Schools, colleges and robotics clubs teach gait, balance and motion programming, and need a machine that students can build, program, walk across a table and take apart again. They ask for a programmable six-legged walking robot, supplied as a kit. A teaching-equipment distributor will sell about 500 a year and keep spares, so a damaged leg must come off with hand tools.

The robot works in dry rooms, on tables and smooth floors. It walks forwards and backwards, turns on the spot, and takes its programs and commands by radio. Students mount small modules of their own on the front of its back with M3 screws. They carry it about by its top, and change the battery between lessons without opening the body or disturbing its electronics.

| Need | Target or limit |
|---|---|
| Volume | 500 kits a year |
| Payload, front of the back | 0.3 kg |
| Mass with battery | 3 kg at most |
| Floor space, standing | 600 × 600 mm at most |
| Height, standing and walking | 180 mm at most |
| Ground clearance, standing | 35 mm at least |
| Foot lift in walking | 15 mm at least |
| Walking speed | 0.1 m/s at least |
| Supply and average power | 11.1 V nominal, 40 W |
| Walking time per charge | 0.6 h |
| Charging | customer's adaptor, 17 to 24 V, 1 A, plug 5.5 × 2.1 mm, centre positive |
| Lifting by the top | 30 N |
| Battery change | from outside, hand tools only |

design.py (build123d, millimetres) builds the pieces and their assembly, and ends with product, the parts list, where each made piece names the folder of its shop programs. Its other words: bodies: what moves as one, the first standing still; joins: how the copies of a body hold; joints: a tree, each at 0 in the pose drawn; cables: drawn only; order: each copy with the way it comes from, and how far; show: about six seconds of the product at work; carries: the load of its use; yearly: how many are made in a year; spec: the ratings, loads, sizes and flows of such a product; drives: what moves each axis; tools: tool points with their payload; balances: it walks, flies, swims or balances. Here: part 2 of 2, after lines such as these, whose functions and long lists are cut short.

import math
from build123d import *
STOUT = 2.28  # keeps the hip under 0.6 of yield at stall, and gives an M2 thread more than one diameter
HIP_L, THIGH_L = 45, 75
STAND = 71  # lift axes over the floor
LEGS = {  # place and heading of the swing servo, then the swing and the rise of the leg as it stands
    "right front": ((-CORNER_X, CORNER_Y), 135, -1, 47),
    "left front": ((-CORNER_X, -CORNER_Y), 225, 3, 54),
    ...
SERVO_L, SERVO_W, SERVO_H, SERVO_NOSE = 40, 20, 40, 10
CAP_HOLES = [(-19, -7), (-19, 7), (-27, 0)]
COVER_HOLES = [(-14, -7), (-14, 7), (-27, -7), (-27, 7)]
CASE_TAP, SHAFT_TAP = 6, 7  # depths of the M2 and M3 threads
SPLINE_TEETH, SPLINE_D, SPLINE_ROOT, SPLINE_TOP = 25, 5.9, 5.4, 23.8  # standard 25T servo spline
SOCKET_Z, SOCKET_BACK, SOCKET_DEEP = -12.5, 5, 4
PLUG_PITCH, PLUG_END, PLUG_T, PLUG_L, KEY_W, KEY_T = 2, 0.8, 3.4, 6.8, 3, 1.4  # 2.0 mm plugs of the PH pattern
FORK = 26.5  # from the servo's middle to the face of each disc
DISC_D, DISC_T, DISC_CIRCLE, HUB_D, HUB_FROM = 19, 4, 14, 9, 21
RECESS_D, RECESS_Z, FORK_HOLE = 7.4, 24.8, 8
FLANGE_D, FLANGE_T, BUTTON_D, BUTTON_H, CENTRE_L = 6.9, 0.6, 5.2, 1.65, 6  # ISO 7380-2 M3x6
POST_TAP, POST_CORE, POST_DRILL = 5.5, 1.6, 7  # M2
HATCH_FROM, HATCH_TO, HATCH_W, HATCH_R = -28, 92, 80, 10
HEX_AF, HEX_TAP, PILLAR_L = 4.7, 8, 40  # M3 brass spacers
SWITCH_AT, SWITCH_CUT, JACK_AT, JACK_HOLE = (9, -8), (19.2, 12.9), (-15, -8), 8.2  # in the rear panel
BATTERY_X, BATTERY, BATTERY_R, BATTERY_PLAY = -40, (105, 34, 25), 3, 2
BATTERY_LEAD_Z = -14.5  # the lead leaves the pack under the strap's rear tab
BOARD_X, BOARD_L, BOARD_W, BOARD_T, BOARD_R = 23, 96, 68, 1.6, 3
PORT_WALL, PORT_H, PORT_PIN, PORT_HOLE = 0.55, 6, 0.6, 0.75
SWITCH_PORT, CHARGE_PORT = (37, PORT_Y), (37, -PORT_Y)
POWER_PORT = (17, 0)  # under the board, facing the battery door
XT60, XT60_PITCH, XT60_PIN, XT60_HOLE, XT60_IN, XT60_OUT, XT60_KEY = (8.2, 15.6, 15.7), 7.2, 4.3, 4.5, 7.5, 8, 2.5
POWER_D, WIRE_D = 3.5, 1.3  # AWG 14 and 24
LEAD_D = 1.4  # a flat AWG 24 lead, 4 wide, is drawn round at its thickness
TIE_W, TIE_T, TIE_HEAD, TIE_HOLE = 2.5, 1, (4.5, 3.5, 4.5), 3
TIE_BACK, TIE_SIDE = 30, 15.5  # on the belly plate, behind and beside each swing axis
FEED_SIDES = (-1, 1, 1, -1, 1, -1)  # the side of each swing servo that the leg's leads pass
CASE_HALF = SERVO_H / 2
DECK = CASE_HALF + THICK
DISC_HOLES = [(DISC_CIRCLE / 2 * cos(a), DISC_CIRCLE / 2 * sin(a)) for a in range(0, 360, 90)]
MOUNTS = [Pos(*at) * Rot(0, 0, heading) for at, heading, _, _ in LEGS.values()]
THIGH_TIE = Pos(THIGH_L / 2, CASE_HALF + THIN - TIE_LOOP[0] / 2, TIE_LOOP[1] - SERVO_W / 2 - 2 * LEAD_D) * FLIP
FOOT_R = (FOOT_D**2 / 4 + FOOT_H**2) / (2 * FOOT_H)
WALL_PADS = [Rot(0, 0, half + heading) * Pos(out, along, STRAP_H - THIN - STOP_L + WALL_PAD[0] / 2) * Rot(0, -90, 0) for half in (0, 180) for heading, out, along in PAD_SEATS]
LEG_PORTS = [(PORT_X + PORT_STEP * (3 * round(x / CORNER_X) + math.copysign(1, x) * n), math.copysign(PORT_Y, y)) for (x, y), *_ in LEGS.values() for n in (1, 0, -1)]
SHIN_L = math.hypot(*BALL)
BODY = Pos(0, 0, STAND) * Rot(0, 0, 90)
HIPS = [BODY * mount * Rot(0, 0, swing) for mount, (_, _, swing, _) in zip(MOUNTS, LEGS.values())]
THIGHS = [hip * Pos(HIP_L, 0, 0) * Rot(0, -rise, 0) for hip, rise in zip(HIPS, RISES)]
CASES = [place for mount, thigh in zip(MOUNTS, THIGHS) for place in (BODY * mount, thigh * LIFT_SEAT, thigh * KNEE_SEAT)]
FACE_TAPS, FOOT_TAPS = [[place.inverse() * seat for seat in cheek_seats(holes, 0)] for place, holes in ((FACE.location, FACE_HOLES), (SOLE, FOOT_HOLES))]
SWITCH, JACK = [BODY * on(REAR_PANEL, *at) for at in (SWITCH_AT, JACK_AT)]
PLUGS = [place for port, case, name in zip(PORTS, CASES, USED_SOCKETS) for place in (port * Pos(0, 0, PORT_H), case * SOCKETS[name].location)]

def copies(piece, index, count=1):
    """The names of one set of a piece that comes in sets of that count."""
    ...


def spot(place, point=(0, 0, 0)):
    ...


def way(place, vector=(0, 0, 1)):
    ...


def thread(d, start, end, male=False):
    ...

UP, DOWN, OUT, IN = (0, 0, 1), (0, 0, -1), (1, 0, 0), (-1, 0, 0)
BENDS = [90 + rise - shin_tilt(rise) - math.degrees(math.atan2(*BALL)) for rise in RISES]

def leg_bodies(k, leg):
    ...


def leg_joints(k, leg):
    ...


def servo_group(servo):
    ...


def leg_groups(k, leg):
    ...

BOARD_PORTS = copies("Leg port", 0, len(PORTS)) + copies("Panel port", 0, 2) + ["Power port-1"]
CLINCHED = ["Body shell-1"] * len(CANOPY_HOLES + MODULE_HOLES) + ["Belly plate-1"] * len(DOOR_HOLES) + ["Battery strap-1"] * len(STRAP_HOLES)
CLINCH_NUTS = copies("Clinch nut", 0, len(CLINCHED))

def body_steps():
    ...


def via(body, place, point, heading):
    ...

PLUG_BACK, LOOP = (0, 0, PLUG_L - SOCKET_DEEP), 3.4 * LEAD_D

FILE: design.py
PLUG_TOP = PILLAR_L - CASE_HALF + BOARD_T + PORT_H + PLUG_BACK[2]
WIRE_Y = HATCH_W / 2 - 2  # between the board's edge and the hatch's


def over_edge(x, y, side):
    """From the back of a plug on the board, over the board's edge and down through the hatch."""
    reach = (WIRE_Y - side * y) / 2
    return [((x, y, PLUG_TOP), UP), ((x, y + side * reach, PLUG_TOP + reach), (0, side, 0)), ((x, side * WIRE_Y, PLUG_TOP), DOWN)]


def servo_lead(k, leg, n):
    """A flat three-core lead from the board to one servo; n is 0 for swing, 1 for lift, 2 for knee. The three lie on each other in the tie on the belly plate.
    Lift and knee leads go on through the hip's grommet to the tie on the thigh, and flex only between these ties, in one loop for the swing and one for the lift.
    They are 170 long between the ties; the ends of both ranges together take 160."""
    (hip_x, hip_y), side, mount, plug = LEGS[leg][0], FEED_SIDES[k], CASES[3 * k], PLUGS[6 * k + 2 * n + 1]
    (x, y), fore, out, level = LEG_PORTS[3 * k + n], math.copysign(1, hip_x), math.copysign(1, hip_y), (2.5 - n) * LEAD_D - CASE_HALF
    x, down = BOARD_X + x, out * WIRE_Y
    inside = [*over_edge(x, y, out), ((x, down, level + 2 * LOOP), DOWN)]
    if hip_x:
        inside += [((x + 2 * LOOP * fore, down, level), (fore, 0, 0)), ((70 * fore, down, level), (fore, 0, 0))]
    else:
        inside += [((x + (TIE_SIDE - x) / 5, down + 2 * LOOP * out, level), ((TIE_SIDE - x) / 20, out, 0))]
    route = [via("frame", BODY, *step) for step in inside] + [via("frame", mount, (-TIE_BACK, side * TIE_SIDE, level), OUT)]
    if n == 0:
        return route + [via("frame", mount, (-SOCKET_BACK - LOOP, side * (SERVO_W / 2 + PLUG_BACK[2] + LOOP), SOCKET_Z), OUT), via("frame", plug, PLUG_BACK, DOWN)]
    apart, gap = side * (2.1 if n == 1 else -2.1), HIP_L / 2 + 5.5
    swing = [((-SOCKET_BACK, side * 21, level), OUT), ((12, side * 19, level + 7), (0.6, -side * 0.6, 0.6)), ((14.5, side * 7 + apart / 2, level + 15), (0.2, -side, 0.3))]
    lift = [((HIP_L / 2, apart, -1.5), OUT), ((gap, apart, -8), DOWN), ((gap + 4, 5 + apart, -23), (0.8, 0.7, -0.8)), ((gap + 14, 13 + apart, -26), (1, 0.5, 0.2))]
    route += [via("frame", mount, *step) for step in swing] + [via(f"{leg} hip", HIPS[k], *step) for step in lift]
    tied, close, under = THIGH_TIE.position.Y - 1, -SERVO_W / 2 - (2.5 - n) * LEAD_D, -SERVO_W / 2 - PLUG_BACK[2] - LOOP
    run = [((SOCKET_BACK, tied, close - LOOP / 2), (1, 0, 0.3)), ((THIGH_L / 2 - 10, tied, close), OUT), ((THIGH_L / 2 + TIE_W, tied, close), OUT)]
    if n == 1:  # doubles back, so that the tie and not the plug takes the pull
        run += [((THIGH_L / 2 + TIE_W + LOOP, tied - LOOP, close - LEAD_D / 2), (0, -1, 0)), ((THIGH_L / 2 + TIE_W, tied - 2 * LOOP, close), IN), ((SOCKET_BACK + LOOP, -SOCKET_Z, under), IN)]
    else:
        run += [((THIGH_L / 2 + 10, tied, close), OUT), ((THIGH_L - SOCKET_BACK - LOOP, -SOCKET_Z, under), OUT)]
    return route + [via(f"{leg} thigh", THIGHS[k], *step) for step in run] + [via(f"{leg} thigh", plug, PLUG_BACK, DOWN)]


def supply_wires():
    """Plus and minus of the battery lead, and the two wires each of the switch and the charging socket. All end in plugs on the board, black on pin 1 and red on pin 2."""
    wires, tail, end = [], BATTERY_X + BATTERY[0] / 2, BOARD_X + POWER_PORT[0]
    back, turn = PILLAR_L - CASE_HALF - XT60[2] - XT60_OUT, 3.2 * POWER_D
    for pole, finish in ((1, "red plastic"), (-1, "black plastic")):
        y = POWER_PORT[1] + pole * XT60_PITCH / 2
        route = [((tail, y, BATTERY_LEAD_Z), OUT), ((end - turn, y, back - POWER_D / 2 - turn), OUT), ((end, y, back - POWER_D / 2), UP), ((end, y, back), UP)]
        wires.append({"d": POWER_D, "finish": finish, "through": [via("frame", BODY, *step) for step in route]})
        for (x, y), terminal in ((SWITCH_PORT, via("frame", SWITCH, (3.5 * pole, 0, -17.1), DOWN)), (CHARGE_PORT, via("frame", JACK, (2 * pole, 0, -13), DOWN))):
            x, side, level = BOARD_X + x + pole * WIRE_D / 2, math.copysign(1, y), SWITCH_AT[1] + pole * WIRE_D
            route = [*over_edge(x, y + pole * PLUG_PITCH / 2, side), ((x, side * WIRE_Y, level + 2 * LOOP), DOWN), ((x + 2 * LOOP, side * WIRE_Y, level), OUT), ((83, side * 25, level), (0.3, -side, 0))]
            wires.append({"d": WIRE_D, "finish": finish, "through": [*[via("frame", BODY, *step) for step in route], [*terminal[:2], way(BODY, OUT)]]})
    return wires


CORNER_RADIUS, MIDDLE_RADIUS, HALF_STRIDE, HALF_TURN, STEP_UP = 138, 125, 34, 15, 22


def leg_pose(k, ahead, up, turn=0):
    """The three joint values that put a foot so far ahead of its place in the gait, so far off the floor, and so far round the body's middle."""
    leg = list(LEGS)[k]
    (corner, _), _, swing, rise = LEGS[leg]
    out, across, _ = (MOUNTS[k].inverse() * Pos(-ahead, 0) * Rot(0, 0, turn) * MOUNTS[k] * Pos((CORNER_RADIUS if corner else MIDDLE_RADIUS) + up, 0)).position
    reach, drop = math.hypot(out, across) - HIP_L, STAND - FOOT_R - up
    span = math.hypot(reach, drop)
    lift = math.degrees(math.acos((THIGH_L**2 + span**2 - SHIN_L**2) / (2 * THIGH_L * span)) - math.atan2(drop, reach))
    knee = math.degrees(math.acos((span**2 - THIGH_L**2 - SHIN_L**2) / (2 * THIGH_L * SHIN_L)))
    return {f"{leg} swing": round(math.degrees(math.atan2(across, out)) - swing, 1), f"{leg} lift": round(lift - rise, 1), f"{leg} knee": round(knee - BENDS[k], 1)}


def feet(places, seconds):
    return {"move": {joint: value for k, place in places.items() for joint, value in leg_pose(k, *place).items()}, "seconds": seconds}


def tripods(first, second, seconds=0.3):
    """Moves the even legs to one place and the odd legs to another."""
    return feet({k: second if k % 2 else first for k in range(6)}, seconds)


FORE, AFT, AIR, MID, LEFT, RIGHT = (HALF_STRIDE, 0), (-HALF_STRIDE, 0), (0, STEP_UP), (0, 0), (0, 0, HALF_TURN), (0, 0, -HALF_TURN)
DRAW_IN = [feet({k: place, k + 3: place}, 0.22) for k in range(3) for place in (AIR, MID)]  # two opposite legs at a time
STRIDE, TURN = [[tripods(AIR, MID), tripods(to, fro), tripods(MID, AIR), tripods(fro, to)] for to, fro in ((FORE, AFT), (LEFT, RIGHT))]
WAVE = [{"move": {"left front lift": 20, "left front knee": -80, "left front swing": swing}, "seconds": 0.5} for swing in (-35, 25)]

ANODISED = {"material": "aluminium 5052-H32", "finish": "#55575b anodised aluminium"}
SERVO, STALL = "serial bus servo LX-224HV, double shaft, 9 to 12.6 V, 20 kg cm, 3 A", 1.96
# Screws that go into metal are fitted with medium thread locker
M2, M3 = {"bought": "ISO7045 M2x6", "finish": "blackened steel"}, {"bought": "ISO7380 M3x6", "finish": "blackened steel"}
CENTRE = {"bought": "flanged button screw ISO 7380-2 M3x6", "material": "steel", "finish": "blackened steel", "grams": 0.6, "threads": [thread(3, (0, 0, 0), (0, 0, -CENTRE_L), True)]}
PLASTIC = {"material": "PA6", "finish": "white plastic"}


def hexagon(length):
    return {"bought": f"brass hexagon spacer M3 x {length}, female both ends", "material": "brass", "finish": "brass", "threads": [thread(3, (0, 0, 0), (0, 0, HEX_TAP)), thread(3, (0, 0, length), (0, 0, length - HEX_TAP))]}


product = {
    "name": "Six-legged spider robot kit",
    "yearly": 500,
    "pieces": {
        **{name: {"folder": name.lower().replace(" ", "_"), **ANODISED} for name in ("Body shell", "Belly plate", "Canopy", "Battery strap", "Battery door", "Hip", "Thigh", "Thigh plate", "Shin")},
        "Shin face": {"folder": "shin_face", **ANODISED, "threads": [thread(2, spot(seat), spot(seat, (0, 0, -STOUT))) for seat in FACE_TAPS]},
        "Foot bracket": {"folder": "foot_bracket", **ANODISED, "threads": [thread(2, spot(seat), spot(seat, (0, 0, -STOUT))) for seat in FOOT_TAPS]},
        "Shin post": {"folder": "shin_post", "material": "brass C360", "finish": "brass", "threads": [thread(2, (0, 0, 0), (0, 0, POST_TAP)), thread(2, (0, 0, 2 * FORK), (0, 0, 2 * FORK - POST_TAP))]},
        "Foot": {"folder": "foot", "material": "rubber NR", "finish": "black rubber"},
        "Battery pad": {"folder": "battery_pad", "material": "foam", "finish": "black foam"},
        "Wall pad": {"folder": "wall_pad", "material": "foam", "finish": "black foam"},
        "Door liner": {"folder": "door_liner", "material": "foam", "finish": "black foam"},
        "Controller": {"folder": "controller", "material": "FR4", "finish": "#4a2f5a plastic"},
        "Servo cap": {"bought": SERVO, "material": "PA6", "finish": "black plastic", "grams": 20, "threads": [thread(2, (x, y, CASE_HALF), (x, y, CASE_HALF - CASE_TAP)) for x, y in CAP_HOLES]},
        "Servo middle": {"bought": SERVO, "material": "aluminium", "finish": "#55559b anodised aluminium", "grams": 27},
        "Servo cover": {"bought": SERVO, "material": "PA6", "finish": "black plastic", "grams": 8, "threads": [thread(3, (0, 0, -RECESS_Z), (0, 0, SHAFT_TAP - RECESS_Z)), *[thread(2, (x, y, -CASE_HALF), (x, y, CASE_TAP - CASE_HALF)) for x, y in COVER_HOLES]]},
        "Servo output": {"bought": SERVO, "material": "steel", "finish": "steel", "grams": 2, "threads": [thread(3, (0, 0, SPLINE_TOP), (0, 0, SPLINE_TOP - SHAFT_TAP))]},
        "Horn": {"bought": "servo horn 25T, aluminium disc 19, four M2 on 14", "material": "aluminium", "finish": "#1c1c1e anodised aluminium", "grams": 2.7, "threads": [thread(2, (x, y, FORK), (x, y, FORK - DISC_T)) for x, y in DISC_HOLES]},
        "Idler": {"bought": "servo idler, aluminium disc 19, bore 6.2, four M2 on 14", "material": "aluminium", "finish": "#1c1c1e anodised aluminium", "grams": 2.5, "threads": [thread(2, (x, y, 0), (x, y, DISC_T)) for x, y in DISC_HOLES]},
        "Battery": {"bought": "LiPo pack 3S 11.1 V 2500 mAh 30 C, sleeved, with 60 A balancing protection board and thermistor", "finish": "#2a5fb0 plastic", "grams": 195},
        "Rocker switch": {"bought": "SWITCH rocker"},
        "Charging socket": {"bought": "JACK 5.5x2.1"},
        "Socket nut": {"bought": "ISO4035 M8x1"},
        "Leg port": {"bought": "2.0 mm header TE HPI 440054-3, 3 poles, 3 A", **PLASTIC, "grams": 0.2},
        "Servo plug": {"bought": "2.0 mm plug TE HPI 440129-3, 3 poles, 3 A", **PLASTIC, "grams": 0.2},
        "Panel port": {"bought": "JST PH header B2B-PH-K, 2 poles", **PLASTIC, "grams": 0.15},
        "Panel plug": {"bought": "JST PH plug PHR-2, 2 poles", **PLASTIC, "grams": 0.15},
        "Power port": {"bought": "XT60-M board connector, 30 A, 60 A peak", "material": "PA6", "finish": "yellow plastic", "grams": 3.5},
        "Power plug": {"bought": "XT60-F plug on the pack's lead, 30 A, 60 A peak", "material": "PA6", "finish": "yellow plastic", "grams": 3.5},
        "Spacer": hexagon(SERVO_H),
        "Pillar": hexagon(PILLAR_L),
        "Clinch nut": {"bought": "CLINCH M3"},
        **{name: M3 for name in ("Belly screw", "Deck screw", "Board screw", "Canopy screw", "Door screw")},
        **{name: M2 for name in ("Horn screw", "Idler screw", "Thigh screw", "Post screw")},
        "Shin screw": {**M2, "bought": "ISO7045 M2x4"},
        "Case screw": {**M2, "finish": "zinc steel"},
        "Foot screw": {**M2, "bought": "ISO7045 M2x5"},
        "Foot insert": {"bought": "INSERT M2x3"},
        "Spline screw": CENTRE,
        "Stub screw": CENTRE,
        "Grommet": {"bought": "open rubber grommet for a 14 hole in 2 to 2.5 sheet, bore 10", "material": "rubber EPDM", "finish": "black rubber", "grams": 0.6},
        "Cable tie": {"bought": "cable tie 2.5 x 100", "material": "PA6", "finish": "black plastic", "grams": 0.15},
    },
    "bodies": {"frame": ["Body shell-1", "Belly plate-1"], **{body: names for k, leg in enumerate(LEGS) for body, names in leg_bodies(k, leg).items()}},
    "joins": [
        *[[name, sheet, "press"] for name, sheet in zip(CLINCH_NUTS, CLINCHED)],
        *[[name, "Controller-1", "solder"] for name in BOARD_PORTS],
        *[[name, socket, "press"] for servo in range(len(CASES)) for name, socket in zip(copies("Servo plug", servo, 2), copies("Leg port", servo) + copies("Servo cover", servo))],
        *[[name, socket, "press"] for name, socket in zip(copies("Panel plug", 0, 2), copies("Panel port", 0, 2))],
        ["Power plug-1", "Power port-1", "press"],
        ["Rocker switch-1", "Body shell-1", "snap"],
        *[[f"{piece}-{k + 1}", f"{other}-{k + 1}", how] for k in range(6) for piece, other, how in (("Foot", "Foot insert", "overmould"), ("Grommet", "Hip", "snap"))],
        *[[name, sheet, "tie"] for k in range(6) for name, sheet in zip(copies("Cable tie", k, 2), ["Belly plate-1", *copies("Thigh plate", k)])],
        *[[name, "Battery strap-1", "glue"] for name in ["Battery pad-1", *copies("Wall pad", 0, len(WALL_PADS))]],
        ["Door liner-1", "Battery door-1", "glue"],
    ],
    "joints": (JOINTS := [joint for k, leg in enumerate(LEGS) for joint in leg_joints(k, leg)]),
    "drives": [{"joint": joint["name"], "by": copies("Servo cap", servo) + copies("Servo output", servo), "rated": STALL / 2, "peak": STALL, "speed": 330, "brake": False} for servo, joint in enumerate(JOINTS)],
    "tools": [{"on": "Body shell-1", "at": spot(BODY, (-70, 0, DECK)), "payload_kg": 0.3}],
    "carries": [{"on": ["Body shell-1"], "newtons": 3}],
    "balances": True,
    # Battery rail: the pack, 11.1 V, 75 A from its cells and 60 A through its protection -> battery lead, AWG 14 -> J1, 30 A and 60 A peak -> 30 A blade fuse -> transistors Q1, Q3, Q4 side by side.
    # Servo rail: 11.1 V behind them, about 4 A in walking and 54 A as all 18 servos start at once. The fuse passes 54 A for a quarter second or more; a start takes a twentieth.
    # Each servo has its own resettable fuse (F11 to F28, holding 2 A), header (J21 to J38) and lead, whose third core is the serial bus. No current passes through another servo.
    # A servo draws 1.5 A at its rated torque and 3 A stalled, on contacts and AWG 24 cores rated 3 A. It has its own motor driver, potentiometer and heat cut-out, and no brake.
    # 5 V, 2 A: step-down converter U2 on the servo rail, for the buzzer and the sensor port. 3.3 V, 0.5 A: regulator U3, for the ESP32, bus buffer, USB bridge and tilt sensor.
    # Stop: the rocker switch -> switch wires -> J2 -> the transistors' gates; open, it cuts every drive. The pack is unplugged behind the battery door.
    # Charging: any adaptor of 17 to 24 V and 1 A -> charging socket, its centre pin plus and on the red wire -> J11 -> resettable fuse -> reverse diode -> charger U7 -> blade fuse -> J1, also with the switch open.
    # U7 gives 1 A up to 12.6 V, holds that, and ends at 0.16 A; a weaker adaptor does no harm. The pack's own board balances the cells and reads the thermistor.
    "cables": [{"d": LEAD_D, "finish": "black plastic", "through": servo_lead(k, leg, n)} for k, leg in enumerate(LEGS) for n in range(3)] + supply_wires(),
    "order": [servo_group(servo) for servo in range(len(CASES))] + [group for k, leg in enumerate(LEGS) for group in leg_groups(k, leg)] + body_steps(),
    "show": [*DRAW_IN, *STRIDE * 2, *TURN, tripods(AIR, MID), tripods(MID, MID), *WAVE, tripods(MID, MID, 0.5)],
    "spec": {"grams": 2300, "volts": 11.1, "watts": 40, "run_hours": 0.6, "loads": [{"joint": joint["name"], "newton_metres": STALL} for joint in JOINTS[:3]]},
}
